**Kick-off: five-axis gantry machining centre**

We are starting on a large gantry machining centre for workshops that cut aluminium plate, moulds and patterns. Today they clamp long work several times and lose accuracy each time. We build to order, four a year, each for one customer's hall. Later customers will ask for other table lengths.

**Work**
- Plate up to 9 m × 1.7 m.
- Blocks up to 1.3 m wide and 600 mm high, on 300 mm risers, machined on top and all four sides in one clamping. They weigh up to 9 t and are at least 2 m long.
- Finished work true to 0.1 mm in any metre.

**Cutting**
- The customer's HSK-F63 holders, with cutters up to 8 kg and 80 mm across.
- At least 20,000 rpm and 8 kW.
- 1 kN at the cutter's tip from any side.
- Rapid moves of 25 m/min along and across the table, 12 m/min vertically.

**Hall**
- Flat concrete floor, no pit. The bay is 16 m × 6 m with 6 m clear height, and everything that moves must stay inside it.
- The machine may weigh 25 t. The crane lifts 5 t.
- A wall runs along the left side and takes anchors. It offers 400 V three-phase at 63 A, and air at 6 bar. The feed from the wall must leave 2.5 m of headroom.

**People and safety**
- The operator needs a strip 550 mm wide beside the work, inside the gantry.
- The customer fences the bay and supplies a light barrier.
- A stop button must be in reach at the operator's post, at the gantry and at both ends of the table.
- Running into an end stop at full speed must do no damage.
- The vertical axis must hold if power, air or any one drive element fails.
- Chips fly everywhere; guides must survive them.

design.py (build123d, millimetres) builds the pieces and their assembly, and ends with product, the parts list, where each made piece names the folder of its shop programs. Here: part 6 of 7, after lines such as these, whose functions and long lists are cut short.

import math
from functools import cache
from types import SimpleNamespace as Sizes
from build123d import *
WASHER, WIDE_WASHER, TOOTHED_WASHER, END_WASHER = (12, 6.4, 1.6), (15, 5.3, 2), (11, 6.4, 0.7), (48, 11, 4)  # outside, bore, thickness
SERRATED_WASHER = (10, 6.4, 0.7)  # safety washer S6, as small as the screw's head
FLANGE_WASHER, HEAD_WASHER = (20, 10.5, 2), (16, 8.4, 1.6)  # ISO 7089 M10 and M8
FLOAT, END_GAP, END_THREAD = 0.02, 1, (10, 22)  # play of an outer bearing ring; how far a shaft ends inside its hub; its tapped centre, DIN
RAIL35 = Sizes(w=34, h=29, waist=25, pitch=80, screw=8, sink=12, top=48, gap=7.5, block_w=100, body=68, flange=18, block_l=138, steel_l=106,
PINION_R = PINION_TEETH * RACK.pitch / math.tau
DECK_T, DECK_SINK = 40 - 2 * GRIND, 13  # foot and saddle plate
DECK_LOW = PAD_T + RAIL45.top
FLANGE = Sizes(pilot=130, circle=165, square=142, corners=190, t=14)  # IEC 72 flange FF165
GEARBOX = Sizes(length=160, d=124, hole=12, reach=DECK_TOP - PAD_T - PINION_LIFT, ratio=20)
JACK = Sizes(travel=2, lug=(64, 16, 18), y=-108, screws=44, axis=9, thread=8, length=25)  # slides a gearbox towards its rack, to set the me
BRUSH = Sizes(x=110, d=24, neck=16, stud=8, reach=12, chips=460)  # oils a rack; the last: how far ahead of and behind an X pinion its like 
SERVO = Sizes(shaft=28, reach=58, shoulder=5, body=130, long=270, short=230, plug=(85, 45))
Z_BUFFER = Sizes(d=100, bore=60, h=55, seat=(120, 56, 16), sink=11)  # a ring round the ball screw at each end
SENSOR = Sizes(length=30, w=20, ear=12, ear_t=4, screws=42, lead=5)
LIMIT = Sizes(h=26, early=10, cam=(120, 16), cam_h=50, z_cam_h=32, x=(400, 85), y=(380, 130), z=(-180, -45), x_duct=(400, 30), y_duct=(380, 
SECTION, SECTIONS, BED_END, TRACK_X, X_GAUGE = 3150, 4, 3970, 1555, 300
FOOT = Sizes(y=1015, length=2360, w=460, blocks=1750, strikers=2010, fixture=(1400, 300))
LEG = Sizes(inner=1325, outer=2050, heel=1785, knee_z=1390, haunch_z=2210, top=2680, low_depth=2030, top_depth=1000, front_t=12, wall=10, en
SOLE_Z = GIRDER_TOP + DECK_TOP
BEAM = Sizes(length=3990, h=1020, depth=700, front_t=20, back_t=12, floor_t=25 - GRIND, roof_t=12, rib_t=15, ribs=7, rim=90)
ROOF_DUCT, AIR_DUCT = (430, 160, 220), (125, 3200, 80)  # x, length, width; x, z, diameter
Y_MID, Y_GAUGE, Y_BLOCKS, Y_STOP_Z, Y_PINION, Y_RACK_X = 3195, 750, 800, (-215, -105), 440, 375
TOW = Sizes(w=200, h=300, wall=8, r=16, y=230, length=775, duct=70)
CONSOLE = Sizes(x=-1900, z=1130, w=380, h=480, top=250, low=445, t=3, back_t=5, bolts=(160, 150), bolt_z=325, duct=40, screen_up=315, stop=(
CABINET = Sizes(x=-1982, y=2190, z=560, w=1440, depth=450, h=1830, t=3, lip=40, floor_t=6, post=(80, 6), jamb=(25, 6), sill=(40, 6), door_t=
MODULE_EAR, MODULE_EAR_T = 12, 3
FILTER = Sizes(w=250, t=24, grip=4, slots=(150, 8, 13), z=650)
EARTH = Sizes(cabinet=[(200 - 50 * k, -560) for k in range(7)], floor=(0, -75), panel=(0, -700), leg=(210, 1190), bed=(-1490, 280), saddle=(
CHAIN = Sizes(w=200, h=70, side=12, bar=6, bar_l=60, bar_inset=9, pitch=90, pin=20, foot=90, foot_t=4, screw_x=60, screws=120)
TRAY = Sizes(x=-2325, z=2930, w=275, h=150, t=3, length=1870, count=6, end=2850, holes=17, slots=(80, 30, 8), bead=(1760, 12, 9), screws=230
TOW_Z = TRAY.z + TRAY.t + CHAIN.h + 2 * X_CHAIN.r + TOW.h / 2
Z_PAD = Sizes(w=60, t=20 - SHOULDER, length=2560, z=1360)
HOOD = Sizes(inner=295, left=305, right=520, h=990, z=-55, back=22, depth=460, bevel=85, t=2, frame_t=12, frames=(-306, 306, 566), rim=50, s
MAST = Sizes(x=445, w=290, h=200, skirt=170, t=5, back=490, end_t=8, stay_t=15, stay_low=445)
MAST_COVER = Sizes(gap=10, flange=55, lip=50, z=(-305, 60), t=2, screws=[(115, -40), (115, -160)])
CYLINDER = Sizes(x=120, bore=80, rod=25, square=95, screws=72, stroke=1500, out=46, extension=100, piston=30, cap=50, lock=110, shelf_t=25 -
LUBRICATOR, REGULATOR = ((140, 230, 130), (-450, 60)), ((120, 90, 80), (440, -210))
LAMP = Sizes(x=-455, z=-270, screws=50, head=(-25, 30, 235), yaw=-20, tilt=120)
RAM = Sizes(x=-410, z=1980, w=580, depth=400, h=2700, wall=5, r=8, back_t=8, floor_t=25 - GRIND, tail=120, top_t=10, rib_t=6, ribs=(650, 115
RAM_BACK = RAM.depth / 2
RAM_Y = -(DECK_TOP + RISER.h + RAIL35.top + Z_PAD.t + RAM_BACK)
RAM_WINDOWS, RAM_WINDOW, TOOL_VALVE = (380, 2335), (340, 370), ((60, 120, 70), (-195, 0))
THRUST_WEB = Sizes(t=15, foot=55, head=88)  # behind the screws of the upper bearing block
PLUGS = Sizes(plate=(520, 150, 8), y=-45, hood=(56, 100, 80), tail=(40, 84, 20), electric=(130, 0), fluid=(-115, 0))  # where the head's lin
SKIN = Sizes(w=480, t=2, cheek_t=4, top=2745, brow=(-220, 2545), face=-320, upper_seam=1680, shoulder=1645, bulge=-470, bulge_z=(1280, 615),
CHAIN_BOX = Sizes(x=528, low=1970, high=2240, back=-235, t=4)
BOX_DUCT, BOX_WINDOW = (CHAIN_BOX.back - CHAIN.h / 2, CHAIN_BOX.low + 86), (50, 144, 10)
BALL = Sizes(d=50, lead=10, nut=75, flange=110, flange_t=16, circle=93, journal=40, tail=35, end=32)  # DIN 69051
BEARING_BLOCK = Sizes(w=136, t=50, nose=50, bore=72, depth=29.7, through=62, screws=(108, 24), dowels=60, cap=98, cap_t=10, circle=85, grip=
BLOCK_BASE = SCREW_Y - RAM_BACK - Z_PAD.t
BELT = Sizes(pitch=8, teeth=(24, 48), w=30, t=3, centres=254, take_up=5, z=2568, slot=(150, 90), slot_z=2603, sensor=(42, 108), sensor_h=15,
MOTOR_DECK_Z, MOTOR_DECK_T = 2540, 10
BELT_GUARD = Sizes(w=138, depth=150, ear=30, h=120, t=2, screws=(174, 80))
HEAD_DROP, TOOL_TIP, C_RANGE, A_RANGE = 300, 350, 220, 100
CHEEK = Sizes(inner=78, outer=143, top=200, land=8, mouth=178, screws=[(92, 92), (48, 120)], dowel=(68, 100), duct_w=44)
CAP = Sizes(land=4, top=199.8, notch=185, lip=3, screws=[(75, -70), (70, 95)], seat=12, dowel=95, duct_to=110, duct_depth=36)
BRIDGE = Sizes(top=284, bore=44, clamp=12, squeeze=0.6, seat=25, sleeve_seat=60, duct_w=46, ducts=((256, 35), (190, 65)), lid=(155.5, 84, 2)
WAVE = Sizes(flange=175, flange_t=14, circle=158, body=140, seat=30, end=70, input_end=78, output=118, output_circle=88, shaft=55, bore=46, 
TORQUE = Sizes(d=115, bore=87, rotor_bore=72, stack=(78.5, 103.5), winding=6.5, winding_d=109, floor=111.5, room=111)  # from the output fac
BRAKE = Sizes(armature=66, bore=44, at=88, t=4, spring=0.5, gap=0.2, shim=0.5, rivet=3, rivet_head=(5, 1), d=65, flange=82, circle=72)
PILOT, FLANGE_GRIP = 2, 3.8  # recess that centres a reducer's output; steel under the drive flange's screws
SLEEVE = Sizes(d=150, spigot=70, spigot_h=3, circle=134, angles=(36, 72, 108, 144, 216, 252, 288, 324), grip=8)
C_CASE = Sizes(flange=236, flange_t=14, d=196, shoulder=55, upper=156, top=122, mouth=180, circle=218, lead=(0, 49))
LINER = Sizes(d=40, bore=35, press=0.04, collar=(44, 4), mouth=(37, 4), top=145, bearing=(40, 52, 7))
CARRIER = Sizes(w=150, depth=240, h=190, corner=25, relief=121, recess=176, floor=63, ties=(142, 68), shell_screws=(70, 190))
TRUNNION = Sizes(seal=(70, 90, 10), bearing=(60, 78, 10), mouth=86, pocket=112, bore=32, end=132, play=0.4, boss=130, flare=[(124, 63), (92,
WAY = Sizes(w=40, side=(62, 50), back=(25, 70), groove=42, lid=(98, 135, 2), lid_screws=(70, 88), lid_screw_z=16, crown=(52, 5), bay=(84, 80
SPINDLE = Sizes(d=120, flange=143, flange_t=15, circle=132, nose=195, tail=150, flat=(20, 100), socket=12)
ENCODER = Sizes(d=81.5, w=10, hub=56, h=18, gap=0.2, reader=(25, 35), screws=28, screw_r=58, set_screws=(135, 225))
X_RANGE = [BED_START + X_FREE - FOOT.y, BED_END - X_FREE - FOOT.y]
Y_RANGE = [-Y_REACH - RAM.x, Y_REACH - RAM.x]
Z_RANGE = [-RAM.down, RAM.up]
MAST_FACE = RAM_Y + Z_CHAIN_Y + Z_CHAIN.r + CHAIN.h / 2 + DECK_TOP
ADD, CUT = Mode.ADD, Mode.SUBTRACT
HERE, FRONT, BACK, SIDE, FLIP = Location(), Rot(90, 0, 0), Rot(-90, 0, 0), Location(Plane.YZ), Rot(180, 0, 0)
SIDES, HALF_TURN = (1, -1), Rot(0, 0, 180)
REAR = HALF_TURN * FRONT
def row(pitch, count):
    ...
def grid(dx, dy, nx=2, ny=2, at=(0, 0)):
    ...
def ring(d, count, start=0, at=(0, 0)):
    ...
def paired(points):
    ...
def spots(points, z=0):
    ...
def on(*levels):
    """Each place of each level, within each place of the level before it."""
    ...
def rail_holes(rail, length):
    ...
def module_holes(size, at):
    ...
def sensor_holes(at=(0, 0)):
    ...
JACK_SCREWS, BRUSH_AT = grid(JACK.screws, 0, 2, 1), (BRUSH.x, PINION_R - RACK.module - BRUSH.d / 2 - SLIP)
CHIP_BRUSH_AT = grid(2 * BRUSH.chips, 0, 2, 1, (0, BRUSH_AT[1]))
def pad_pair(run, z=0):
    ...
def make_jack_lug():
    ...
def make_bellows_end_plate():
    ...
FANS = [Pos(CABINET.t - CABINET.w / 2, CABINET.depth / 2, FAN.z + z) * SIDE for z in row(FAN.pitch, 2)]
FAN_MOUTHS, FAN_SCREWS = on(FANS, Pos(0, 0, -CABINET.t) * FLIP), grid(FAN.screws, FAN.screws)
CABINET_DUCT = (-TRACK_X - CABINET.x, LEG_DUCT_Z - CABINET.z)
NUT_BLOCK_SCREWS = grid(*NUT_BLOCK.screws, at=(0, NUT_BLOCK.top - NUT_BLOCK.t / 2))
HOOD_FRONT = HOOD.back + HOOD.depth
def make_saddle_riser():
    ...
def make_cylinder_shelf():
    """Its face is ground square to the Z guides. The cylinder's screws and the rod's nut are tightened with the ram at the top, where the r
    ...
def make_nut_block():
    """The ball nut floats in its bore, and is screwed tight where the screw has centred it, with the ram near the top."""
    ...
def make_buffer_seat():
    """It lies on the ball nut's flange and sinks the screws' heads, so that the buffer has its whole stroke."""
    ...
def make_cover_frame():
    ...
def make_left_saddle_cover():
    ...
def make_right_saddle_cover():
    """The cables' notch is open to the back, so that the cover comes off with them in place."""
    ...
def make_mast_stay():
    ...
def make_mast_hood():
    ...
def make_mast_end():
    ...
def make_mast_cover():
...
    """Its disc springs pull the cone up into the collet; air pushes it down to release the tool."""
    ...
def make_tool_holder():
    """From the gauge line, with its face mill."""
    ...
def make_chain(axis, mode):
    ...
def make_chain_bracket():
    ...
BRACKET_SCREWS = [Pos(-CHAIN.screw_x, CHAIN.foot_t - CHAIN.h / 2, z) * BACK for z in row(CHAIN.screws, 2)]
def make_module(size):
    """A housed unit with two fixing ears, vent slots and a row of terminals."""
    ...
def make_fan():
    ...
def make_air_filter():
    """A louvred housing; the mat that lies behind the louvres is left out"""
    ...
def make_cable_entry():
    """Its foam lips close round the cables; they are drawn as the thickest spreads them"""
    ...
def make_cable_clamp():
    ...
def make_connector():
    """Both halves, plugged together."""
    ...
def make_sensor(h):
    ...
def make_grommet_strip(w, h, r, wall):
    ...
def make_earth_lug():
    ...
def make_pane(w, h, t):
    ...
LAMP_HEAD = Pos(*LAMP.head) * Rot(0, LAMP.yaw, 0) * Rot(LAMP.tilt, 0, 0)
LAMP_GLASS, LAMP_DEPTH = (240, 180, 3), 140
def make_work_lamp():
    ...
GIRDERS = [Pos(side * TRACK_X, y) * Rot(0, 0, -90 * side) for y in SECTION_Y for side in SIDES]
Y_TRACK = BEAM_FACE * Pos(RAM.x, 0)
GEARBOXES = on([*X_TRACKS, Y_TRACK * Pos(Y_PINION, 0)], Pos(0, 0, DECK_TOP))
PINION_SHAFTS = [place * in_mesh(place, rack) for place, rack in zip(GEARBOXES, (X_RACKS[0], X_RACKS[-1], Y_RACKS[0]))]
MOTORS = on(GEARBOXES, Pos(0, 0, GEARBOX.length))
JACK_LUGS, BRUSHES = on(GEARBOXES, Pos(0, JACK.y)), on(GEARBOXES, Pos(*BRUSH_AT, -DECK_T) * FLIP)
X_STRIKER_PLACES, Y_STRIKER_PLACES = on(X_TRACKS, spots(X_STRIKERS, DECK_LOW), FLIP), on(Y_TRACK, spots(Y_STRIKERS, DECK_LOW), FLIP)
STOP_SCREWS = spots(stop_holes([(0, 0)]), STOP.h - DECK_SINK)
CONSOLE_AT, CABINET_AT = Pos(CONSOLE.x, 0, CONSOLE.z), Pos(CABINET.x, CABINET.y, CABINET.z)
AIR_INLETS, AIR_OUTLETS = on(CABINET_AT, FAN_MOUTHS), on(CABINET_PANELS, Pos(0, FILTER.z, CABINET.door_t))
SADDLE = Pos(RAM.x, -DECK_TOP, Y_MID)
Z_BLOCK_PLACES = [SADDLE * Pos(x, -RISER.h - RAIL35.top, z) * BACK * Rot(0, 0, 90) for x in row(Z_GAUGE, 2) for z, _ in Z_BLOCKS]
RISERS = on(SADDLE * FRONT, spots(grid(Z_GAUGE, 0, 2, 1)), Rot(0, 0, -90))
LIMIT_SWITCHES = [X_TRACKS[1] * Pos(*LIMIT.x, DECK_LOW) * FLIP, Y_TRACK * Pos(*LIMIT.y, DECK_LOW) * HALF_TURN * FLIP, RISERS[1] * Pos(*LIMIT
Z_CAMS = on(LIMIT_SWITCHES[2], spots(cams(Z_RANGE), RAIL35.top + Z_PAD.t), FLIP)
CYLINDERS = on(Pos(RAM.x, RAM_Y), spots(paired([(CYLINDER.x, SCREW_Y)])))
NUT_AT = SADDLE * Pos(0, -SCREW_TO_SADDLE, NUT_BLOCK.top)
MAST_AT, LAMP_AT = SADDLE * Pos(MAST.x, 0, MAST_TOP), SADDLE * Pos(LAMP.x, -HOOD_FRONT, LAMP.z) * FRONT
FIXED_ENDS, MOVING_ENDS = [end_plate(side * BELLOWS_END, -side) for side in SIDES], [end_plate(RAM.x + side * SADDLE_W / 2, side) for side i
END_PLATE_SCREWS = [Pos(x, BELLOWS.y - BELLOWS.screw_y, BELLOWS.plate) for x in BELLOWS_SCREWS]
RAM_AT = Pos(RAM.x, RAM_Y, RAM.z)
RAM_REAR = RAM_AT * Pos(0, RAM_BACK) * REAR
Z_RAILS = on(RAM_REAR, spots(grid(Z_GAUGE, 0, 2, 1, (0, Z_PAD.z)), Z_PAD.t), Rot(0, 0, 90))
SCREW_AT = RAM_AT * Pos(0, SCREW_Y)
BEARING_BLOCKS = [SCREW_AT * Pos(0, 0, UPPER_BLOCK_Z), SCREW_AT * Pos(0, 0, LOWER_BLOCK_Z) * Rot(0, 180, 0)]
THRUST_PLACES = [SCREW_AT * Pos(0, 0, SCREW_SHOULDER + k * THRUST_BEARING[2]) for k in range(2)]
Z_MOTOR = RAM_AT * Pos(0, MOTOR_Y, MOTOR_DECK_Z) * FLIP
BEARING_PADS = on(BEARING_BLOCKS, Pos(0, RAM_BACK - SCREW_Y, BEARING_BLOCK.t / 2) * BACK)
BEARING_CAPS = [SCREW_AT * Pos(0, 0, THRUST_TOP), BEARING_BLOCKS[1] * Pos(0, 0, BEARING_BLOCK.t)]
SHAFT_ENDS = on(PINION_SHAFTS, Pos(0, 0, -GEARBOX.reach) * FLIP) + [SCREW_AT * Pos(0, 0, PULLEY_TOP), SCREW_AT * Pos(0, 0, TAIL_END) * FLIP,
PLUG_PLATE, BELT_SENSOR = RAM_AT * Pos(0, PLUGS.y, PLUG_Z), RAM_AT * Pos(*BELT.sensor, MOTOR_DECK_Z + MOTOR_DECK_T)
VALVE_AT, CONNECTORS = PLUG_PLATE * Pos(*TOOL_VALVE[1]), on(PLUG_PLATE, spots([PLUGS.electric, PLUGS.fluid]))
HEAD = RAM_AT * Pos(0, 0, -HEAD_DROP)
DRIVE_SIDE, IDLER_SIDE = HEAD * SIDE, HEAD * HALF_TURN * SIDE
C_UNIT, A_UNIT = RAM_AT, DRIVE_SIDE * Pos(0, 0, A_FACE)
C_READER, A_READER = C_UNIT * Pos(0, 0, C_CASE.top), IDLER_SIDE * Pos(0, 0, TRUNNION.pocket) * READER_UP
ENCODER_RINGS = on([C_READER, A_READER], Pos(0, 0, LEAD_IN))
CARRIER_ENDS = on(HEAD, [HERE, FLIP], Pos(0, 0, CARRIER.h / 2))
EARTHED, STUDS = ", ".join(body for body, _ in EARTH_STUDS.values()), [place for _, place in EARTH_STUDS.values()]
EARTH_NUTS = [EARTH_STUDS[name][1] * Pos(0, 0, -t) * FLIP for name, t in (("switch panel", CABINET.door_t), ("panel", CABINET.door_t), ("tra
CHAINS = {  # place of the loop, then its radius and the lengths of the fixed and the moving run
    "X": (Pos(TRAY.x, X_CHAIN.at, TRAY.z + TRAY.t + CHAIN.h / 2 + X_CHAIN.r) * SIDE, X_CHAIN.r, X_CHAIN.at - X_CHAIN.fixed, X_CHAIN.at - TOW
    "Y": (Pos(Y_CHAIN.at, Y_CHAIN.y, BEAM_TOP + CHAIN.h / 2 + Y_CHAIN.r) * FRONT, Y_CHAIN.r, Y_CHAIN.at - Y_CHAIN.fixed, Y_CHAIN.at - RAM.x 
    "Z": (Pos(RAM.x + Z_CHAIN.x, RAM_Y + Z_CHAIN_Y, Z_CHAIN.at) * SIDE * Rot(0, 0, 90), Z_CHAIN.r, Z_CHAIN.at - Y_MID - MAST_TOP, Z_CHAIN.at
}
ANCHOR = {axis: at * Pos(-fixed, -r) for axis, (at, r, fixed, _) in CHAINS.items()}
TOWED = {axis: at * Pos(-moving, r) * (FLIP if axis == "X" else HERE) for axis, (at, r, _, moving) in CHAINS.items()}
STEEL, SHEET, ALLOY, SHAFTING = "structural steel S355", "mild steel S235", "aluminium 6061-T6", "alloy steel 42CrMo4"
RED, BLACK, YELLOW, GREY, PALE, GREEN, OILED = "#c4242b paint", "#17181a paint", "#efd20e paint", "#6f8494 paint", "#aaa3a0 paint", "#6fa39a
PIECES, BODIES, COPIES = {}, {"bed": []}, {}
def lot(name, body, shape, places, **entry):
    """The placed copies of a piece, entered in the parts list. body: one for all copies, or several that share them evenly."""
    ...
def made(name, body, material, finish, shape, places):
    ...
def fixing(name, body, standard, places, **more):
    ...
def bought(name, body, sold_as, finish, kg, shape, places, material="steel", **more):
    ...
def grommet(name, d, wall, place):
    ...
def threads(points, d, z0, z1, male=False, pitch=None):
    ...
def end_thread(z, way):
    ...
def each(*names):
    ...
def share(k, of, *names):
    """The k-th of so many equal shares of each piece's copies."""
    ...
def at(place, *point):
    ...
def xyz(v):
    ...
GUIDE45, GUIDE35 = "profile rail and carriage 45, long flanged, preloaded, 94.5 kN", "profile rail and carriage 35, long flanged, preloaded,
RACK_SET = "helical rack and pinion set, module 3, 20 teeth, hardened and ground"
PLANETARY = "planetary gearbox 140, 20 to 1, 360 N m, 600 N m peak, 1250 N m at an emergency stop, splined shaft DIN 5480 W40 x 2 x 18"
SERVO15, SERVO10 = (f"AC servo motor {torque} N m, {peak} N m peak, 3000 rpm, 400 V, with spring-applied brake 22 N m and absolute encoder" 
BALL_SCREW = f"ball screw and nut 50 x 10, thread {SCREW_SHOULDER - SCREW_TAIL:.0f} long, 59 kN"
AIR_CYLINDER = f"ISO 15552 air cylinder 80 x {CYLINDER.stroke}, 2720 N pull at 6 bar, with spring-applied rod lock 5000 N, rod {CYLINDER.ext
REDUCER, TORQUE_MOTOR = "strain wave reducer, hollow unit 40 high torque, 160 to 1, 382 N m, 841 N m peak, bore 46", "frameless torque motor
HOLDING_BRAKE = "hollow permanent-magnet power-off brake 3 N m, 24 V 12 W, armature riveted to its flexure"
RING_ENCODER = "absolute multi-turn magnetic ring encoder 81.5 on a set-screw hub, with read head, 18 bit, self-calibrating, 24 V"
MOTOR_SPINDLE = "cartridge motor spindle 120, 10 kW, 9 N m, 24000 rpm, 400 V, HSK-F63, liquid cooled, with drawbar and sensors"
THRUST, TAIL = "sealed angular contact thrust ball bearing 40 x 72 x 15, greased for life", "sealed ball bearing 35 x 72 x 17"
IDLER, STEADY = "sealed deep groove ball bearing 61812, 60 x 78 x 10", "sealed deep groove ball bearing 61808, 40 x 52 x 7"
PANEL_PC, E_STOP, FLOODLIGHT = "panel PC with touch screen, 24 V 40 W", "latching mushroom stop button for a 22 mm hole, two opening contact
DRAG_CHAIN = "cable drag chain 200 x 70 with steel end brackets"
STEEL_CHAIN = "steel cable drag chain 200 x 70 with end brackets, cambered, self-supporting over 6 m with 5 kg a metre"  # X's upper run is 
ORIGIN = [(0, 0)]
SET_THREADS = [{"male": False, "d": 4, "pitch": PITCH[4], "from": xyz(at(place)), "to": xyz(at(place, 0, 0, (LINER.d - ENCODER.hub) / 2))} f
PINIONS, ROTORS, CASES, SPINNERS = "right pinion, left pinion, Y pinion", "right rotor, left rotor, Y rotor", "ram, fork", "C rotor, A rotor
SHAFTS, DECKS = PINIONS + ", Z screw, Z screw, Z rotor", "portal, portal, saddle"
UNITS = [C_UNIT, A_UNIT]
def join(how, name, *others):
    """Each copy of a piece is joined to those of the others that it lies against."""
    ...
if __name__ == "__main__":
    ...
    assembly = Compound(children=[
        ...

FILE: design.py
        *fixing("Y striker screw", "saddle", "ISO4762 M12x65", on(Y_STRIKER_PLACES, STOP_SCREWS)),  # Y striker screw
        *made("Bellows end plate", "portal, saddle", SHEET, BLACK, make_bellows_end_plate(), FIXED_ENDS + MOVING_ENDS),  # Bellows end plate
        *fixing("Bellows screw", "portal, saddle", "ISO7380 M6x12", on(FIXED_ENDS + MOVING_ENDS, END_PLATE_SCREWS)),  # Bellows screw
        *made("Saddle riser", "saddle", STEEL, BLACK, make_saddle_riser(), RISERS),  # Saddle riser
        *made("Cylinder shelf", "saddle", STEEL, BLACK, make_cylinder_shelf(), on(CYLINDERS, Pos(0, 0, CYLINDER_Z - CYLINDER.shelf_t))),  # Cylinder shelf
        *made("Cover frame", "saddle", STEEL, BLACK, make_cover_frame(), [SADDLE * Pos(x - HOOD.frame_t / 2, 0, HOOD.z) * SIDE for x in HOOD.frames]),  # Cover frame
        *made("Left saddle cover", "saddle", SHEET, RED, make_left_saddle_cover(), SADDLE * Pos(-HOOD.inner, -HOOD_FRONT, HOOD.z) * REAR),  # Left saddle cover
        *made("Right saddle cover", "saddle", SHEET, RED, make_right_saddle_cover(), SADDLE * Pos(HOOD.inner, -HOOD_FRONT, HOOD.z) * BACK),  # Right saddle cover
        *fixing("Saddle cover screw", "saddle", "ISO7380 M6x12", [SADDLE * Pos(x, -y, HOOD.z + side * HOOD.h / 2) * Rot(90 - 90 * side, 0, 0) for x in HOOD.frames for y in HOOD.screws for side in SIDES]),  # Saddle cover screw
        *bought("Work lamp", "saddle", FLOODLIGHT, "#3c4044 paint", 2.5, make_work_lamp(), LAMP_AT, "aluminium", threads=threads(grid(LAMP.screws, 0, 2, 1), 6, 0, 12)),  # Work lamp
        *bought("Lamp glass", "saddle", FLOODLIGHT, "#8d948f plastic", 0.1, make_pane(*LAMP_GLASS), LAMP_AT * LAMP_HEAD * Pos(0, 0, LAMP_DEPTH - LAMP_GLASS[2]), "PC"),  # Lamp glass
        *fixing("Lamp screw", "saddle", "ISO7380 M6x12", on(LAMP_AT, spots(grid(LAMP.screws, 0, 2, 1), -HOOD.t), FLIP)),  # Lamp screw
        *made("Mast stay", "saddle", STEEL, BLACK, make_mast_stay(), MAST_AT * FRONT),  # Mast stay
        *made("Mast hood", "saddle", SHEET, BLACK, make_mast_hood(), MAST_AT),  # Mast hood
        *made("Mast end", "saddle", STEEL, BLACK, make_mast_end(), MAST_AT * Pos(0, MAST_FACE + MAST.end_t) * FRONT),  # Mast end
        *made("Mast cover", "saddle", SHEET, BLACK, make_mast_cover(), MAST_AT * Pos(0, MAST_FACE)),  # Mast cover
        *fixing("Mast cover screw", "saddle", "ISO7380 M6x10", on(MAST_AT * Pos(0, MAST_FACE) * FRONT, spots(MAST_COVER.screws, MAST_COVER.t))),  # Mast cover screw
        *bought("Lubricator", "saddle", "central lubricator 2 l, 24 V 30 W, with level switch", "grey plastic", 3, make_module(LUBRICATOR[0]), SADDLE * FRONT * Pos(*LUBRICATOR[1])),  # Lubricator
        *bought("Air regulator", "saddle", "relieving precision air regulator G1/2 with inlet check valve, pressure switch and 3/2 solenoid valve 24 V 4 W", "aluminium", 1.6, make_module(REGULATOR[0]), SADDLE * FRONT * Pos(*REGULATOR[1]), "aluminium"),  # Air regulator
        *fixing("Saddle unit screw", "saddle", "ISO4762 M5x10", on(SADDLE * FRONT, spots(module_holes(*LUBRICATOR) + module_holes(*REGULATOR), MODULE_EAR_T))),  # Saddle unit screw
        *bought("Z block", "saddle", GUIDE35, "ground steel", 2.1, make_rail_block(RAIL35), Z_BLOCK_PLACES, "bearing steel"),  # Z block
        *fixing("Z block screw", "saddle", "ISO4762 M8x30", on(Z_BLOCK_PLACES, spots(grid(*RAIL35.holes), RAIL35.top - RAIL35.flange), FLIP)),  # Z block screw
        *made("Nut block", "saddle", STEEL, OILED, make_nut_block(), NUT_AT),  # Nut block
        *fixing("Nut block screw", "saddle", "ISO4762 M12x60", on(Y_TRACK, spots(NUT_BLOCK_SCREWS, DECK_LOW), FLIP)),  # Nut block screw
        *bought("Ball nut", "saddle", BALL_SCREW, "grey steel", 2.3, make_ball_nut(), NUT_AT, "bearing steel"),  # Ball nut
        *made("Buffer seat", "saddle", "steel C45", OILED, make_buffer_seat(), NUT_AT * Pos(0, 0, BALL.flange_t)),  # Buffer seat
        *fixing("Ball nut screw", "saddle", "ISO4762 M10x35", on(NUT_AT, spots(ring(BALL.circle, 6), BALL.flange_t + Z_BUFFER.seat[2] - Z_BUFFER.sink))),  # Ball nut screw
        *bought("Z buffer", "ram", "cellular polyurethane ring buffer 100 x 60 x 55, 470 J", "black rubber", 0.15, make_ring(Z_BUFFER.d, Z_BUFFER.bore, Z_BUFFER.h), on(BEARING_BLOCKS, FLIP), "polyurethane rubber"),  # Z buffer
        *bought("Balance cylinder", "saddle", AIR_CYLINDER, "aluminium", 15, make_cylinder(), on(CYLINDERS, Pos(0, 0, CYLINDER_Z)), "aluminium", threads=threads(grid(CYLINDER.screws, CYLINDER.screws), 10, 0, 18)),  # Balance cylinder
        *fixing("Cylinder screw", "saddle", "ISO4762 M10x40", on(CYLINDERS, spots(grid(CYLINDER.screws, CYLINDER.screws), CYLINDER_Z - CYLINDER.shelf_t), FLIP)),  # Cylinder screw
        *made("Ram tube", "ram", SHEET, RED, make_ram_tube(), RAM_AT),  # Ram tube
        *made("Ram back", "ram", STEEL, RED, make_ram_back(), RAM_REAR * Pos(0, 0, -RAM.back_t)),  # Ram back
        *made("Ram rib", "ram", STEEL, RED, make_ram_rib(), [RAM_AT * Pos(0, 0, z) for z in RAM.ribs]),  # Ram rib
        *made("Motor deck", "ram", STEEL, RED, make_motor_deck(), RAM_AT * Pos(0, 0, MOTOR_DECK_Z)),  # Motor deck
        *made("Thrust web", "ram", STEEL, RED, make_thrust_web(), [RAM_AT * Pos(x - THRUST_WEB.t / 2, RAM_BACK - RAM.back_t) * SIDE for x in row(BEARING_BLOCK.screws[0], 2)]),  # Thrust web
        *made("Plug plate", "ram", STEEL, RED, make_plug_plate(), PLUG_PLATE * Pos(0, 0, -PLUGS.plate[2])),  # Plug plate
        *made("Z limit cam", "ram", STEEL, RED, make_z_limit_cam(), Z_CAMS),  # Z limit cam
        *made("Ram floor", "ram", STEEL, BLACK, make_ram_floor(), RAM_AT),  # Ram floor
        *made("Ram top", "ram", STEEL, RED, make_ram_top(), RAM_AT * Pos(0, 0, RAM.h - RAM.top_t)),  # Ram top
        *made("Z rail pad", "ram", STEEL, RED, make_z_rail_pad(), on(Z_RAILS, pad_pair(Z_PAD.length, -Z_PAD.t))),  # Z rail pad
        *made("Bearing pad", "ram", STEEL, RED, make_bearing_pad(), BEARING_PADS),  # Bearing pad
        *fixing("Block dowel", "ram", "ISO2338 12x24", on(BEARING_PADS, spots(BLOCK_DOWELS, Z_PAD.t - 12))),  # Block dowel
        *made("Cover cheek", "ram", SHEET, RED, make_cover_cheek(), RAM_AT * Pos(-SKIN.w / 2, 0) * SIDE),  # Cover cheek
        *made("Chain cheek", "ram", SHEET, RED, make_chain_cheek(), RAM_AT * Pos(SKIN.w / 2 - SKIN.cheek_t, 0) * SIDE),  # Chain cheek
        *made("Cover batten", "ram", SHEET, RED, make_cover_batten(), on(RAM_AT, BATTENS, Pos(0, 0, -SKIN.t - SKIN.batten[1]))),  # Cover batten
        *made("Upper ram cover", "ram", SHEET, RED, make_upper_ram_cover(), RAM_AT),  # Upper ram cover
        *made("Middle ram cover", "ram", SHEET, RED, make_middle_ram_cover(), RAM_AT),  # Middle ram cover
        *made("Lower ram cover", "ram", SHEET, RED, make_lower_ram_cover(), RAM_AT),  # Lower ram cover
        *fixing("Ram cover screw", "ram", "ISO7380 M6x12", on(RAM_AT, SKIN_SCREWS), finish="zinc steel"),  # Ram cover screw
        *made("Chain box front", "ram", SHEET, RED, make_chain_box_front(), RAM_AT * Pos(SKIN.w / 2, SKIN.face, CHAIN_BOX.low)),  # Chain box front
        *made("Chain box back", "ram", SHEET, RED, make_chain_box_back(), RAM_AT * Pos(SKIN.w / 2, SKIN.face, CHAIN_BOX.low)),  # Chain box back
        *bought("Z rail", "ram", GUIDE35, "ground steel", 16.1, make_rail(RAIL35, Z_PAD.length), Z_RAILS, "bearing steel"),  # Z rail
        *fixing("Z rail screw", "ram", "ISO4762 M8x30", on(Z_RAILS, spots(rail_holes(RAIL35, Z_PAD.length), RAIL35.h - RAIL35.sink))),  # Z rail screw
        *bought("Balance rod", "ram", AIR_CYLINDER, "chrome", 7.7, make_cylinder_rod(), on(CYLINDERS, Pos(0, 0, RAM.z + RAM.floor_t)), threads=threads(ORIGIN, 20, 0, -48, True, 1.5)),  # Balance rod
        *fixing("Rod nut", "ram", "ISO4032 M20x1.5", on(CYLINDERS, Pos(0, 0, RAM.z) * FLIP)),  # Rod nut
        *made("Bearing block", "ram", STEEL, OILED, make_bearing_block(), BEARING_BLOCKS),  # Bearing block
        *fixing("Bearing block screw", "ram", "ISO4762 M10x60", on(BEARING_BLOCKS, Pos(0, BEARING_BLOCK.grip - BLOCK_BASE, BEARING_BLOCK.t / 2) * BACK, spots(grid(*BEARING_BLOCK.screws)))),  # Bearing block screw
        *made("Bearing cap", "ram", "steel C45", OILED, make_bearing_cap(), BEARING_CAPS),  # Bearing cap
        *fixing("Bearing cap screw", "ram", "ISO4762 M6x20", on(BEARING_CAPS, spots(ring(BEARING_BLOCK.circle, 4, 45), BEARING_BLOCK.cap_t))),  # Bearing cap screw
        *bought("Thrust bearing outer", "ram", THRUST, "bright steel", 0.11, make_bearing_outer(*THRUST_BEARING), THRUST_PLACES, "bearing steel"),  # Thrust bearing outer
        *bought("Tail bearing outer", "ram", TAIL, "bright steel", 0.16, make_bearing_outer(*TAIL_BEARING), SCREW_AT * Pos(0, 0, SCREW_TAIL) * FLIP, "bearing steel"),  # Tail bearing outer
        *bought("Z servo", "ram", SERVO15, BLACK, 13, make_servo(SERVO.long), Z_MOTOR),  # Z servo
        *fixing("Z servo screw", "ram", "ISO4762 M10x40", on(Z_MOTOR, spots(ring(FLANGE.circle, 4, 45), FLANGE.t))),  # Z servo screw
        *lot("Z servo washer", "ram", make_ring(*FLANGE_WASHER), on(Z_MOTOR, spots(ring(FLANGE.circle, 4, 45), -MOTOR_DECK_T), FLIP), bought="ISO7089 M10"),  # Z servo washer
        *fixing("Z servo nut", "ram", "ISO4032 M10", on(Z_MOTOR, spots(ring(FLANGE.circle, 4, 45), -MOTOR_DECK_T - FLANGE_WASHER[2]), FLIP)),  # Z servo nut
        *bought("Z belt", "ram", "timing belt HTD 800-8M-30", "black rubber", 0.14, make_belt(), RAM_AT * Pos(0, MOTOR_Y, BELT_MID), "rubber"),  # Z belt
        *bought("Belt sensor", "ram", "reflex photoelectric sensor 24 V, on while it sees the belt", "black plastic", 0.02, make_sensor(BELT.sensor_h), BELT_SENSOR, "zinc"),  # Belt sensor
        *bought("Limit switch", "portal, saddle, saddle", "inductive safety sensor, two channels, 6 mm range, 24 V", "yellow plastic", 0.06, make_sensor(LIMIT.h), LIMIT_SWITCHES, "zinc"),  # Limit switch
        *fixing("Sensor screw", "portal, saddle, saddle, ram", "ISO4762 M5x12", on([*LIMIT_SWITCHES, BELT_SENSOR], spots(sensor_holes(), SENSOR.ear_t))),  # Sensor screw
        *made("Belt guard", "ram", SHEET, RED, make_belt_guard(), RAM_AT * Pos(0, RAM_BACK, BELT.slot_z)),  # Belt guard
        *fixing("Belt guard screw", "ram", "ISO7380 M6x10", on(RAM_REAR, spots(grid(*BELT_GUARD.screws, at=(0, BELT.slot_z)), BELT_GUARD.t))),  # Belt guard screw
        *made("C housing", "ram", ALLOY, "dark grey anodised aluminium", make_c_housing(), C_UNIT),  # C housing
        *lot("Head washer", "ram", make_ring(*HEAD_WASHER), on(C_UNIT, spots(ring(C_CASE.circle, 12, 15), RAM.floor_t)), bought="ISO7089 M8"),  # Head washer
        *fixing("Head screw", "ram", "ISO4762 M8x40", on(C_UNIT, spots(ring(C_CASE.circle, 12, 15), RAM.floor_t + HEAD_WASHER[2]))),  # Head screw
        *bought("C seal", "ram", "rotary shaft seal 150 x 180 x 12, type AS, nbr", "black rubber", 0.15, make_lip_seal(SLEEVE.d, C_CASE.mouth, C_CASE.flange_t - PILOT), C_UNIT * Pos(0, 0, -C_CASE.flange_t), "rubber NBR"),  # C seal
        *made("Fork bridge", "fork", ALLOY, GREEN, make_fork_bridge(), HEAD),  # Fork bridge
        *made("C sleeve", "fork", SHAFTING, OILED, make_c_sleeve(), C_UNIT),  # C sleeve

        *made("Cable liner", "fork", "steel C45", OILED, make_cable_liner(), C_UNIT),  # Cable liner
        *bought("Liner bearing outer", "ram", STEADY, "bright steel", 0.018, make_bearing_outer(*LINER.bearing), C_UNIT * Pos(0, 0, LINER_BEARING), "bearing steel"),  # Liner bearing outer
        *bought("Liner bearing inner", "fork", STEADY, "bright steel", 0.016, make_bearing_inner(*LINER.bearing), C_UNIT * Pos(0, 0, LINER_BEARING), "bearing steel"),  # Liner bearing inner
        *fixing("Sleeve screw", "fork", "ISO4762 M6x16", on(C_UNIT, spots(ring(WAVE.output_circle, 12), -SLEEVE.grip), FLIP)),  # Sleeve screw
        *fixing("Bridge screw", "fork", "ISO4762 M8x40", on(HEAD, spots(SLEEVE_SCREWS, CHEEK.top + BRIDGE.sleeve_seat), FLIP)),  # Bridge screw
        *made("Duct lid", "fork", "aluminium 5052-H32", GREEN, make_duct_lid(), HEAD * Pos(0, 0, CHEEK.top) * FLIP),  # Duct lid
        *made("Carrier lid", "carrier", "aluminium 5052-H32", GREEN, make_carrier_lid(), HEAD * CARRIER_BACK),  # Carrier lid
        *fixing("Lid screw", "fork, carrier, carrier", "ISO7380 M4x10", on(HEAD, spots(grid(0, BRIDGE.lid_screws, 1, 2), CHEEK.top - BRIDGE.lid[2]), FLIP) + on(HEAD * CARRIER_BACK, spots(WAY_SCREWS, WAY.lid[2]))),  # Lid screw
        *made("Drive cheek", "fork", ALLOY, GREEN, make_drive_cheek(), DRIVE_SIDE),  # Drive cheek
        *made("Idler cheek", "fork", ALLOY, GREEN, make_idler_cheek(), IDLER_SIDE),  # Idler cheek
        *made("Idler housing", "fork", "steel C45", OILED, make_idler_housing(), IDLER_SIDE),  # Idler housing
        *fixing("Idler screw", "fork", "ISO4762 M6x20", on(IDLER_SIDE, spots(IDLER_SCREWS, TRUNNION.pocket))),  # Idler screw
        *fixing("Cheek screw", "fork", "ISO4762 M10x45", on(HEAD, spots(CHEEK_SCREWS, CHEEK.top + BRIDGE.seat))),  # Cheek screw
        *fixing("Cheek dowel", "fork", "ISO2338 8x24", on(HEAD, spots(CHEEK_DOWELS, CHEEK.top - 12))),  # Cheek dowel
        *made("Cheek cap", "fork", ALLOY, GREEN, make_cheek_cap(), DRIVE_SIDE),  # Cheek cap
        *made("Idler cap", "fork", ALLOY, GREEN, make_idler_cap(), IDLER_SIDE),  # Idler cap
        # The teeth bite through the paint, and so earth the cap that holds the A stator.
        *bought("Cap washer", "fork", "serrated safety lock washer S6", "zinc steel", 0.0003, make_ring(*SERRATED_WASHER), on([DRIVE_SIDE, IDLER_SIDE], spots(paired(CAP.screws), CHEEK.outer + CAP.seat))),  # Cap washer
        *fixing("Cap screw", "fork", "ISO4762 M6x25", on([DRIVE_SIDE, IDLER_SIDE], spots(paired(CAP.screws), CHEEK.outer + CAP.seat + SERRATED_WASHER[2]))),  # Cap screw
        *fixing("Cap dowel", "fork", "ISO2338 8x24", on(DRIVE_SIDE, spots(paired([(CAP.dowel, 0)]), CHEEK.outer - 12))),  # Cap dowel
        *bought("A seal", "fork", "rotary shaft seal 70 x 90 x 10, type A, nbr", "black rubber", 0.04, make_lip_seal(*TRUNNION.seal), IDLER_SIDE * Pos(0, 0, TRUNNION.mouth), "rubber NBR"),  # A seal
        *bought("Idler bearing outer", "fork", IDLER, "bright steel", 0.06, make_bearing_outer(*TRUNNION.bearing), IDLER_SIDE * Pos(0, 0, SEAL_END), "bearing steel"),  # Idler bearing outer
        *made("Spindle carrier", "carrier", ALLOY, GREEN, make_spindle_carrier(), HEAD),  # Spindle carrier
        *made("Carrier crown", "carrier", "PA12", GREEN, make_carrier_crown(), CARRIER_ENDS[0]),  # Carrier crown
        *made("Carrier chin", "carrier", "PA12", GREEN, make_carrier_chin(), CARRIER_ENDS[1]),  # Carrier chin
        *lot("Shell washer", "carrier", make_ring(*WASHER), on(CARRIER_ENDS, spots(grid(*CARRIER.shell_screws), SHELL_GRIP)), bought="ISO7089 M6"),  # Shell washer
        *fixing("Shell screw", "carrier", "ISO4762 M6x20", on(CARRIER_ENDS, spots(grid(*CARRIER.shell_screws), SHELL_GRIP + WASHER[2]))),  # Shell screw
        *made("Drive flange", "carrier", SHAFTING, OILED, make_drive_flange(), A_UNIT),  # Drive flange
        *fixing("Drive flange screw", "carrier", "ISO4762 M6x12", on(A_UNIT, spots(ring(WAVE.output_circle, 12), -FLANGE_GRIP), FLIP)),  # Drive flange screw
        *made("Trunnion", "carrier", SHAFTING, OILED, make_trunnion(), IDLER_SIDE),  # Trunnion
        *fixing("Tie screw", "carrier", "ISO4762 M8x150", on(IDLER_SIDE, spots(grid(*CARRIER.ties), CARRIER.w / 2))),  # Tie screw
        *bought("Idler bearing inner", "carrier", IDLER, "bright steel", 0.05, make_bearing_inner(*TRUNNION.bearing), IDLER_SIDE * Pos(0, 0, SEAL_END), "bearing steel"),  # Idler bearing inner
        *bought("Circlip", "carrier", "shaft circlip DIN 471 60 x 2, groove 57 x 2.15", OILED, 0.013, make_circlip(), IDLER_SIDE * Pos(0, 0, BEARING_END), "spring steel", flexible=True),  # Circlip
        *bought("Spindle housing", "carrier", MOTOR_SPINDLE, "bright steel", 19, make_spindle_housing(), HEAD),  # Spindle housing
        *fixing("Spindle screw", "carrier", "ISO4762 M6x30", on(CARRIER_ENDS[1], spots(ring(SPINDLE.circle, 6, 30), SPINDLE.flange_t))),  # Spindle screw
        *bought("Spindle shaft", "spindle", MOTOR_SPINDLE, "bright steel", 5.8, make_spindle_shaft(), HEAD),  # Spindle shaft
        *bought("Spindle collet", "spindle", MOTOR_SPINDLE, OILED, 0.09, make_spindle_collet(), HEAD * Pos(0, 0, GAUGE_LINE), "spring steel", flexible=True),  # Spindle collet
        *bought("Drawbar", "spindle", MOTOR_SPINDLE, "ground steel", 0.11, make_drawbar(), HEAD * Pos(0, 0, GAUGE_LINE)),  # Drawbar
        *bought("Tool holder", "spindle", "HSK-F63 arbor with 80 mm face mill", OILED, 3.5, make_tool_holder(), HEAD * Pos(0, 0, GAUGE_LINE)),  # Tool holder
        *bought("Gearbox", DECKS, PLANETARY, "grey steel", 12, make_gearbox(), GEARBOXES, threads=threads(ring(FLANGE.circle, 4, 45), 10, GEARBOX.length, GEARBOX.length - 20)),  # Gearbox
        *lot("Gearbox washer", DECKS, make_ring(*FLANGE_WASHER), on(GEARBOXES, spots(ring(FLANGE.circle, 4), FLANGE.t)), bought="ISO7089 M10"),  # Gearbox washer
        *fixing("Gearbox screw", DECKS, "ISO4762 M10x35", on(GEARBOXES, spots(ring(FLANGE.circle, 4), FLANGE.t + FLANGE_WASHER[2]))),  # Gearbox screw
        *made("Jack lug", DECKS, STEEL, OILED, make_jack_lug(), JACK_LUGS),  # Jack lug
        *fixing("Jack lug screw", DECKS, "ISO4762 M8x30", on(JACK_LUGS, spots(JACK_SCREWS, JACK.lug[2]))),  # Jack lug screw
        *fixing("Jack screw", DECKS, f"ISO4017 M{JACK.thread}x{JACK.length}", on(GEARBOXES, Pos(0, -FLANGE.corners / 2 - JACK.length, JACK.axis) * FRONT)),  # Jack screw
        *bought("Rack brush", DECKS, "rack oiling brush 24 x 29 on an M8 stud, with a union for a 4 mm line", "brass", 0.06, make_rack_brush(), BRUSHES, "brass", threads=threads(ORIGIN, BRUSH.stud, 0, -BRUSH.reach, True)),  # Rack brush
        *bought("Chip brush", "portal", "chip brush 24 x 29 on an M8 stud", "brass", 0.05, make_rack_brush(), on(GEARBOXES[:2], spots(CHIP_BRUSH_AT, -DECK_T), FLIP), "brass", threads=threads(ORIGIN, BRUSH.stud, 0, -BRUSH.reach, True)),  # Chip brush
        *bought("Gearbox output", PINIONS, PLANETARY, "bright steel", 5, make_gearbox_output(), PINION_SHAFTS, threads=end_thread(END_GAP - GEARBOX.reach, 1)),  # Gearbox output
        *bought("Pinion", PINIONS, RACK_SET, "ground steel", 0.5, make_pinion(), on(PINION_SHAFTS, Pos(0, 0, -GEARBOX.reach))),  # Pinion
        *bought("Gearbox input", ROTORS, PLANETARY, "bright steel", 1.5, make_gearbox_input(), GEARBOXES),  # Gearbox input
        *bought("X servo", "portal", SERVO15, BLACK, 13, make_servo(SERVO.long), MOTORS[:2]),  # X servo
        *bought("X servo rotor", "right rotor, left rotor", SERVO15, "bright steel", 5, make_servo_rotor(SERVO.long), MOTORS[:2]),  # X servo rotor
        *bought("Y servo", "saddle", SERVO10, BLACK, 10, make_servo(SERVO.short), MOTORS[2]),  # Y servo
        *bought("Y servo rotor", "Y rotor", SERVO10, "bright steel", 4, make_servo_rotor(SERVO.short), MOTORS[2]),  # Y servo rotor
        *fixing("Servo screw", DECKS, "ISO4762 M10x30", on(MOTORS, spots(ring(FLANGE.circle, 4, 45), FLANGE.t))),  # Servo screw
        *bought("Ball screw", "Z screw", BALL_SCREW, "bright steel", 25, make_ball_screw(), SCREW_AT, "bearing steel", threads=threads(ORIGIN, BALL.journal, SCREW_SHOULDER + 28, SCREW_SHOULDER + 50, True, 1.5) + end_thread(PULLEY_TOP - END_GAP, -1) + end_thread(TAIL_END + END_GAP, 1)),  # Ball screw
        *bought("Thrust bearing inner", "Z screw", THRUST, "bright steel", 0.17, make_bearing_inner(*THRUST_BEARING), THRUST_PLACES, "bearing steel"),  # Thrust bearing inner
        *bought("Tail bearing inner", "Z screw", TAIL, "bright steel", 0.13, make_bearing_inner(*TAIL_BEARING), SCREW_AT * Pos(0, 0, SCREW_TAIL) * FLIP, "bearing steel"),  # Tail bearing inner
        *bought("Lock nut", "Z screw", "precision lock nut M40 x 1.5", OILED, 0.18, make_lock_nut(), BEARING_CAPS[0], threads=threads(ORIGIN, BALL.journal, 0, 18, pitch=1.5)),  # Lock nut
        *bought("Screw pulley", "Z screw", "timing pulley HTD 8M, 48 teeth, 30 mm belt, without flanges, bore 32, keyway", OILED, 2.6, make_pulley(1, BALL.end, BELT.w / 2 + PULLEY_RIM), SCREW_AT * Pos(0, 0, BELT_MID)),  # Screw pulley
        *bought("Z servo rotor", "Z rotor", SERVO15, "bright steel", 5, make_servo_rotor(SERVO.long), Z_MOTOR, threads=end_thread(-SERVO.reach, 1)),  # Z servo rotor
        *bought("End washer", SHAFTS, "hardened shaft end washer 48 x 11 x 4", OILED, 0.054, make_ring(*END_WASHER), SHAFT_ENDS),  # End washer
        *fixing("End screw", SHAFTS, "ISO4762 M10x25", on(SHAFT_ENDS, Pos(0, 0, END_WASHER[2]))),  # End screw
        *bought("Motor pulley", "Z rotor", "timing pulley HTD 8M, 24 teeth, 30 mm belt, bore 28, keyway", OILED, 0.6, make_pulley(0, SERVO.shaft, BELT_MID - MOTOR_DECK_Z - SERVO.shoulder), RAM_AT * Pos(0, MOTOR_Y, BELT_MID) * FLIP),  # Motor pulley
        *bought("Reducer housing", CASES, REDUCER, "grey steel", 5.2, make_wave_housing(), UNITS),  # Reducer housing
        *bought("Reducer output", "fork, carrier", REDUCER, "bright steel", 1.5, make_wave_output(), UNITS, "bearing steel", threads=threads(ring(WAVE.output_circle, 12), 6, 0, 10)),  # Reducer output
        *bought("Wave generator", SPINNERS, REDUCER, "bright steel", 0.7, make_wave_generator(), UNITS, threads=threads(ring(WAVE.input_circle, 6), 4, WAVE.input_end, WAVE.input_end - 7)),  # Wave generator
        *fixing("Reducer screw", CASES, "ISO4762 M6x25", on(UNITS, spots(ring(WAVE.circle, 12, 15), WAVE.seat - WAVE.flange_t), FLIP)),  # Reducer screw
        *made("Brake shim", SPINNERS, "stainless steel 304", "stainless steel", make_brake_shim(), on(UNITS, Pos(0, 0, WAVE.input_end))),  # Brake shim
        *made("Rotor hub", SPINNERS, "steel C45", OILED, make_rotor_hub(), UNITS),  # Rotor hub
        *fixing("Hub screw", SPINNERS, "ISO4762 M4x10", on(UNITS, spots(ring(WAVE.input_circle, 6), HUB_WEB))),  # Hub screw
        *bought("Torque stator", CASES, TORQUE_MOTOR, "copper", 0.92, make_torque_stator(), UNITS),  # Torque stator
        *bought("Torque rotor", SPINNERS, TORQUE_MOTOR, "nickel", 0.37, make_ring(TORQUE.bore - 1.2, TORQUE.rotor_bore, ROTOR[1] - ROTOR[0]), on(UNITS, Pos(0, 0, ROTOR[0]))),  # Torque rotor
        *bought("Brake magnet", CASES, HOLDING_BRAKE, "zinc steel", 0.26, make_brake_magnet(), UNITS, threads=threads(BRAKE_SCREWS, 4, TORQUE.floor, TORQUE.floor - BRAKE.t)),  # Brake magnet
        *bought("Brake armature", SPINNERS, HOLDING_BRAKE, "grey steel", 0.057, make_brake_armature(), on(UNITS, Pos(0, 0, BRAKE.at))),  # Brake armature
        *bought("Brake spring", SPINNERS, HOLDING_BRAKE, OILED, 0.007, make_brake_spring(), on(UNITS, Pos(0, 0, HUB_FACE)), "spring steel"),  # Brake spring
        *fixing("Spring screw", SPINNERS, "ISO4762 M3x6", on(UNITS, spots(SPRING_SCREWS, BRAKE.at))),  # Spring screw
        *fixing("Brake screw", CASES, "ISO4762 M4x10", on(UNITS, spots(BRAKE_SCREWS, BRAKE_SEAT))),  # Brake screw
        *bought("Encoder ring", "fork, carrier", RING_ENCODER, "bright steel", 0.35, make_encoder_ring(), ENCODER_RINGS, threads=SET_THREADS),  # Encoder ring
        *fixing("Ring screw", "fork, carrier", "ISO4026 M4x8", on(ENCODER_RINGS, SET_SCREWS)),  # Ring screw
        *bought("Encoder reader", CASES, RING_ENCODER, "black plastic", 0.03, make_encoder_reader(), [C_READER, A_READER], "aluminium"),  # Encoder reader
        *fixing("Reader screw", CASES, "ISO4762 M3x16", on([C_READER, A_READER], spots(READER_SCREWS, ENCODER.w))),  # Reader screw
        *bought("Earth lug", EARTHED, "angled earth ring lug M6, 10 to 16 mm2", "tin", 0.005, make_earth_lug(), STUDS, "copper"),  # Earth lug
        *bought("Toothed washer", EARTHED, "toothed lock washer DIN 6798 A6.4", "zinc steel", 0.0004, make_ring(*TOOTHED_WASHER), on(STUDS, Pos(0, 0, EARTH.t))),  # Toothed washer
        *fixing("Earth screw", EARTHED, "ISO4762 M6x12", on(STUDS, Pos(0, 0, EARTH.t + TOOTHED_WASHER[2]))),  # Earth screw
        *fixing("Earth nut", "portal, portal, bed", "ISO4032 M6", EARTH_NUTS),  # Earth nut
        *bought("Cabinet fan", "portal", "axial fan 225 x 80, 24 V 55 W, 1090 m3/h", "black plastic", 2.1, make_fan(), on(CABINET_AT, FANS), "aluminium", threads=threads(FAN_SCREWS, 4, 0, 12)),  # Cabinet fan
        *bought("Air filter", "portal", "louvred cabinet air filter 250 x 250 with G4 mat and seal, IP54", "black plastic", 0.5, make_air_filter(), AIR_INLETS + AIR_OUTLETS, "ABS"),  # Air filter
        *fixing("Fan screw", "portal", "ISO7380 M4x16", on(AIR_INLETS + AIR_OUTLETS, spots(FAN_SCREWS, FILTER.grip))),  # Fan screw
        *fixing("Filter nut", "portal", "ISO4032 M4", on(AIR_OUTLETS, spots(FAN_SCREWS, -CABINET.door_t), FLIP)),  # Filter nut
        *bought("Duct grommet", "portal", "rubber cable entry grommet for 3 mm sheet, with self-sealing foam lips, IP54", "black rubber", 0.12, make_cable_entry(), CABINET_AT * FRONT * Pos(*CABINET_DUCT, -CABINET.t / 2), "rubber EPDM"),  # Duct grommet
        *bought("Ram grommet", "ram", "rubber grommet strip for 4 mm sheet", "black rubber", 0.035, make_grommet_strip(*BOX_WINDOW, SKIN.cheek_t), RAM_AT * Pos((SKIN.w - SKIN.cheek_t) / 2, *BOX_DUCT) * SIDE, "rubber EPDM"),  # Ram grommet
        *grommet("Tow grommet", TOW.duct, TOW.wall, Pos(TRAY.x, TOW.y - TOW.w / 2, TOW_Z) * FRONT),  # Tow grommet
        *grommet("Beam grommet", AIR_DUCT[2], BEAM.back_t, Pos(AIR_DUCT[0], BEAM.depth, AIR_DUCT[1]) * BACK),  # Beam grommet
        *grommet("Console grommet", CONSOLE.duct, CONSOLE.back_t + LEG.front_t, CONSOLE_AT * FRONT * Pos(0, CONSOLE.bolt_z, CONSOLE.back_t)),  # Console grommet
        *bought("Tool valve", "ram", "3/2 solenoid valve 24 V 4 W on a manifold, with a throttle for the spindle's purge air", "aluminium", 0.8, make_module(TOOL_VALVE[0]), VALVE_AT, "aluminium"),  # Tool valve
        *fixing("Valve screw", "ram", "ISO4762 M5x10", on(VALVE_AT, spots(module_holes(TOOL_VALVE[0], (0, 0)), MODULE_EAR_T))),  # Valve screw
        *bought("Head plug", "ram", "keyed modular heavy-duty connector 400 V 40 A, with power, signal and earth contacts and cable grips", "grey paint", 0.8, make_connector(), CONNECTORS[0], "aluminium"),  # Head plug
        *bought("Head coupling", "ram", "keyed four-way dry-break coupling for coolant and air, 10 bar", "aluminium", 0.9, make_connector(), CONNECTORS[1], "aluminium"),  # Head coupling
        *fixing("Plug screw", "ram", "ISO4762 M5x10", on(CONNECTORS, spots(module_holes(PLUGS.hood, (0, 0)), MODULE_EAR_T))),  # Plug screw
        *bought("Cable clamp", "fork", "slit rubber cable clamp insert 44 x 12, with a hole for each line", "black rubber", 0.016, make_cable_clamp(), HEAD * Pos(0, 0, DUCT_ROOF), "rubber EPDM"),  # Cable clamp
        *bought("X chain run", "bed", STEEL_CHAIN, OILED, 31, make_chain("X", Mode.INTERSECT), CHAINS["X"][0]),  # X chain run
        *bought("X chain loop", "portal", STEEL_CHAIN, OILED, 12, make_chain("X", CUT), CHAINS["X"][0]),  # X chain loop
        *bought("X chain bracket", "bed, portal", STEEL_CHAIN, OILED, 0.6, make_chain_bracket(), [ANCHOR["X"], TOWED["X"]]),  # X chain bracket
        *bought("Y chain run", "portal", DRAG_CHAIN, "black plastic", 0.4, make_chain("Y", Mode.INTERSECT), CHAINS["Y"][0], "PA6"),  # Y chain run
        *bought("Y chain loop", "saddle", DRAG_CHAIN, "black plastic", 7, make_chain("Y", CUT), CHAINS["Y"][0], "PA6"),  # Y chain loop
        *bought("Z chain run", "saddle", DRAG_CHAIN, "black plastic", 3, make_chain("Z", Mode.INTERSECT), CHAINS["Z"][0], "PA6"),  # Z chain run
        *bought("Z chain loop", "ram", DRAG_CHAIN, "black plastic", 3, make_chain("Z", CUT), CHAINS["Z"][0], "PA6"),  # Z chain loop
        *bought("Chain bracket", "portal, saddle, saddle, ram", DRAG_CHAIN, "zinc steel", 0.6, make_chain_bracket(), [ends[axis] for axis in "YZ" for ends in (ANCHOR, TOWED)]),  # Chain bracket
        *fixing("Chain screw", "portal, portal, saddle", "ISO7380 M8x12", on([TOWED["X"], ANCHOR["Y"], ANCHOR["Z"]], BRACKET_SCREWS)),  # Chain screw
        *fixing("Mast chain screw", "saddle", "ISO7380 M8x20", on(TOWED["Y"], BRACKET_SCREWS)),  # Mast chain screw
        *fixing("Tray chain screw", "bed", "ISO7380 M8x16", on(ANCHOR["X"], BRACKET_SCREWS)),  # Tray chain screw
        *fixing("Box chain screw", "ram", "ISO7380 M8x16", on(TOWED["Z"], BRACKET_SCREWS, Pos(0, 0, -CHAIN.foot_t - CHAIN_BOX.t) * FLIP)),  # Box chain screw
        *fixing("Chain nut", "bed, saddle, ram", "ISO4032 M8", [p for end, t in ((ANCHOR["X"], TRAY.t), (TOWED["Y"], MAST.t)) for p in on(end, BRACKET_SCREWS, Pos(0, 0, -CHAIN.foot_t - t) * FLIP)] + on(TOWED["Z"], BRACKET_SCREWS)),  # Chain nut
    ])

    GIRDER_WELDS = [[a, b, "weld"] for k in range(len(GIRDERS)) for name, *others in (
        ("Girder sole", "Girder rib", "Girder web", "Girder gusset", "Girder end"), ("Girder top", "Girder web", "Girder end", "X rail pad")) for a in share(k, 8, name) for b in share(k, 8, *others)]
    GIRDER_WELDS += [[seat, top, "weld"] for seat, top in zip(each("Rack seat"), each("Girder top"))]
    # MIG fillet welds. Girders, bearers, legs, beam, saddle and ram are welded in jigs with their pads, straightened and stress relieved.
    # Seats, shoulders and joint faces are then milled, ground and drilled on the whole frame.
    WELDS = [
        ("Girder web", "Cross member", "Girder gusset"), ("Bearer", "Bearer cap", "Bearer foot"), ("Table beam", "Bearer foot"),
        ("Leg sole", "Right leg front", "Left leg front", "Leg inner wall", "Leg shin", "Leg back", "Cabinet gusset"),
        *[(name, "Right leg front", "Left leg front", "Leg back") for name in ("Leg inner wall", "Leg haunch", "Leg shin", "Leg outer wall")],
        *[(name, "Right leg front", "Left leg front", "Leg inner wall", "Leg back", "Leg outer wall") for name in ("Lower leg diaphragm", "Upper leg diaphragm")],
        ("Leg haunch", "Leg inner wall"), ("Leg shin", "Leg outer wall"),
        ("Leg cap", "Right leg front", "Left leg front", "Leg outer wall", "Leg haunch", "Leg back"), ("Cabinet gusset", "Leg back", "Cabinet bearer", "Chiller shelf"), ("Toe strip", "Leg inner wall"),
        ("Beam diaphragm", "Beam floor", "Beam front", "Beam back"), ("Beam front", "Beam floor", "Beam roof", "Y rail pad", "Y rack seat"), ("Beam back", "Beam floor", "Beam roof", "Cradle end"),
        ("Limit cam", "Girder top", "Beam front"), ("Cradle trough", "Cradle end"), ("Bumper plate", "Guard foot"), ("Cabinet bumper plate", "Cabinet bearer"), ("Tow arm", "Tow plate"),
        ("Guard post", "Guard foot", "Guard mount", "Guard top rail", "Guard rail", "Guard panel"), ("Guard mount", "Guard foot"), ("Console side", "Console back", "Console shell"), ("Console shell", "Console back"),
        ("Cabinet shell", "Cabinet floor", "Cabinet roof", "Backplate bar", "Cabinet jamb"), ("Cabinet post", "Cabinet floor", "Cabinet roof"), ("Cabinet sill", "Cabinet post", "Cabinet floor", "Cabinet roof"),
        ("Wall post", "Wall arm", "Wall tie"), ("Wall tie", "Wall arm"),
        ("Saddle plate", "Saddle riser", "Cylinder shelf", "Cover frame", "Mast stay"), ("Mast hood", "Mast stay", "Mast end"),
        ("Ram tube", "Ram rib", "Motor deck", "Ram back", "Ram floor", "Ram top", "Cover cheek", "Chain cheek"), ("Ram back", "Z rail pad", "Bearing pad", "Z limit cam", "Ram floor", "Ram top"),
        ("Ram back", "Ram rib", "Motor deck"), ("Thrust web", "Ram back", "Ram rib", "Motor deck"), ("Plug plate", "Ram rib"),
        ("Cover batten", "Cover cheek", "Chain cheek"), ("Chain cheek", "Chain box back", "Chain box front"), ("Chain box back", "Chain box front"),
    ]
    # Dowels (m6 in H7), seals and plugs are drawn at the size of their holes; as sold they are larger
    PRESSED = [
        ("Rack seat", "X rack dowel"), ("Y rack seat", "Y rack dowel"), ("Block dowel", "Bearing pad"),
        ("Splice dowel", "Girder end"), ("Beam dowel", "Leg cap"), ("Cap dowel", "Drive cheek"), ("Cheek dowel", "Drive cheek", "Idler cheek"), ("Rail plug", "Guard top rail"), ("Mount plug", "Guard mount"),
        ("Pinion", "Gearbox output"), ("Ball screw", "Screw pulley", "Thrust bearing inner", "Tail bearing inner"),
        ("Idler bearing inner", "Trunnion"), ("Idler housing", "A seal"), ("Cable liner", "C sleeve", "Liner bearing inner"), ("C seal", "C housing"), ("Cable clamp", "Fork bridge"),
    ]
    BONDED = [("Torque stator", "C housing", "Cheek cap"), ("Rotor hub", "Torque rotor"), ("Z buffer", "Bearing block"), ("Bellows end plate", "Right bellows", "Left bellows"), ("Touch screen", "Panel PC")]
    hinge = lambda name, base, place, **more: {"name": name, "type": "hinge", "on": base, "moves": name, "at": xyz(at(place)), "axis": xyz(Plane(place).z_dir), **more}
    RACK_DRIVES = [("right", "X", "portal", -1), ("left", "X", "portal", 1), ("Y", "Y", "saddle", 1)]
    RACK_FORCE = GEARBOX.ratio * 0.94 / (PINION_R / 1000)  # N for each N m of the motor
    SCREW_FORCE = BELT.teeth[1] / BELT.teeth[0] * 0.87 * math.tau / (BALL.lead / 1000)

    # Screws and nuts are of class 10.9 and set with thread locker; the head's joint faces get liquid sealant.
    product = {
        "name": "Five-axis travelling gantry machining centre",
        "yearly": 4,
        "pieces": PIECES,
        "bodies": BODIES,
        "stands": False,
        "mounted": each("Leveller", "Wall post", "Stop cable cover", "Earth cable cover"),  # the levelling feet are grouted into the floor, the tray's posts are anchored to the wall and the cable covers to the floor
        "joins": GIRDER_WELDS + [j for how, pairs in (("weld", WELDS), ("press", PRESSED), ("glue", BONDED)) for names in pairs for j in join(how, *names)]
        + [[strip, rail, "clamp"] for strip, rail in zip(each("Rail cover strip"), each("X rail")[1::SECTIONS - 1])] + join("clamp", "Spindle collet", "Tool holder"),
        "joints": [
            {"name": "X", "type": "slide", "on": "bed", "moves": "portal", "at": [0, FOOT.y, SOLE_Z], "axis": [0, 1, 0], "range": X_RANGE},
            {"name": "Y", "type": "slide", "on": "portal", "moves": "saddle", "at": xyz(at(SADDLE)), "axis": [1, 0, 0], "range": Y_RANGE},
            {"name": "Z", "type": "slide", "on": "saddle", "moves": "ram", "at": [RAM.x, RAM_Y, Y_MID], "axis": [0, 0, 1], "range": Z_RANGE},
            hinge("C", "ram", C_UNIT, moves="fork", range=[-C_RANGE, C_RANGE]),
            hinge("A", "fork", DRIVE_SIDE, moves="carrier", range=[-A_RANGE, A_RANGE]),
            hinge("spindle", "carrier", HEAD),
            *[hinge(f"{name} {part}", base, place) for (name, _, base, _), place in zip(RACK_DRIVES, GEARBOXES) for part in ("pinion", "rotor")],
            hinge("Z screw", "ram", BEARING_BLOCKS[0]),
            hinge("Z rotor", "ram", Z_MOTOR * FLIP),
            hinge("C rotor", "ram", C_UNIT),
            hinge("A rotor", "fork", A_UNIT),
        ],

        "couples": [
            # Each pinion runs along a row of butted racks, whose pitch goes on unbroken over the joints; the rack on which it stands is named.
            *[{"follows": f"{name} pinion", "drive": axis, "ratio": sense * math.degrees(1 / PINION_R), "between": join("", f"Pinion-{k}", f"{axis} rack")[0][:2]} for k, (name, axis, _, sense) in enumerate(RACK_DRIVES, 1)],
            *[{"follows": f"{name} rotor", "drive": f"{name} pinion", "ratio": GEARBOX.ratio, "between": [f"Gearbox input-{k}", f"Gearbox output-{k}"], "unit": True} for k, (name, *_) in enumerate(RACK_DRIVES, 1)],
            {"follows": "Z screw", "drive": "Z", "ratio": 360 / BALL.lead, "between": ["Ball screw-1", "Ball nut-1"], "unit": True},
            {"follows": "Z rotor", "drive": "Z screw", "between": ["Motor pulley-1", "Screw pulley-1"], "belt": "Z belt-1"},
            *[{"follows": f"{axis} rotor", "drive": axis, "ratio": -WAVE.ratio, "between": [f"Wave generator-{k}", f"Reducer output-{k}"], "unit": True} for k, axis in enumerate("CA", 1)],
        ],
        "stops": [
            {"joint": "X", "at": X_RANGE[0], "between": ["Stop block-6", "X buffer-1"]}, {"joint": "X", "at": X_RANGE[1], "between": ["Stop block-5", "X buffer-3"]},
            *[{"joint": "Y", "at": end, "between": ["Stop block-13", buffer]} for end, buffer in zip(Y_RANGE, ("Y buffer-1", "Y buffer-3"))],
            {"joint": "Z", "at": Z_RANGE[0], "between": ["Z buffer-1", "Buffer seat-1"]}, {"joint": "Z", "at": Z_RANGE[1], "between": ["Z buffer-2", "Nut block-1"]},
        ],
        "slings": [["Right bellows-1", "portal", "saddle"], ["Left bellows-1", "portal", "saddle"]],
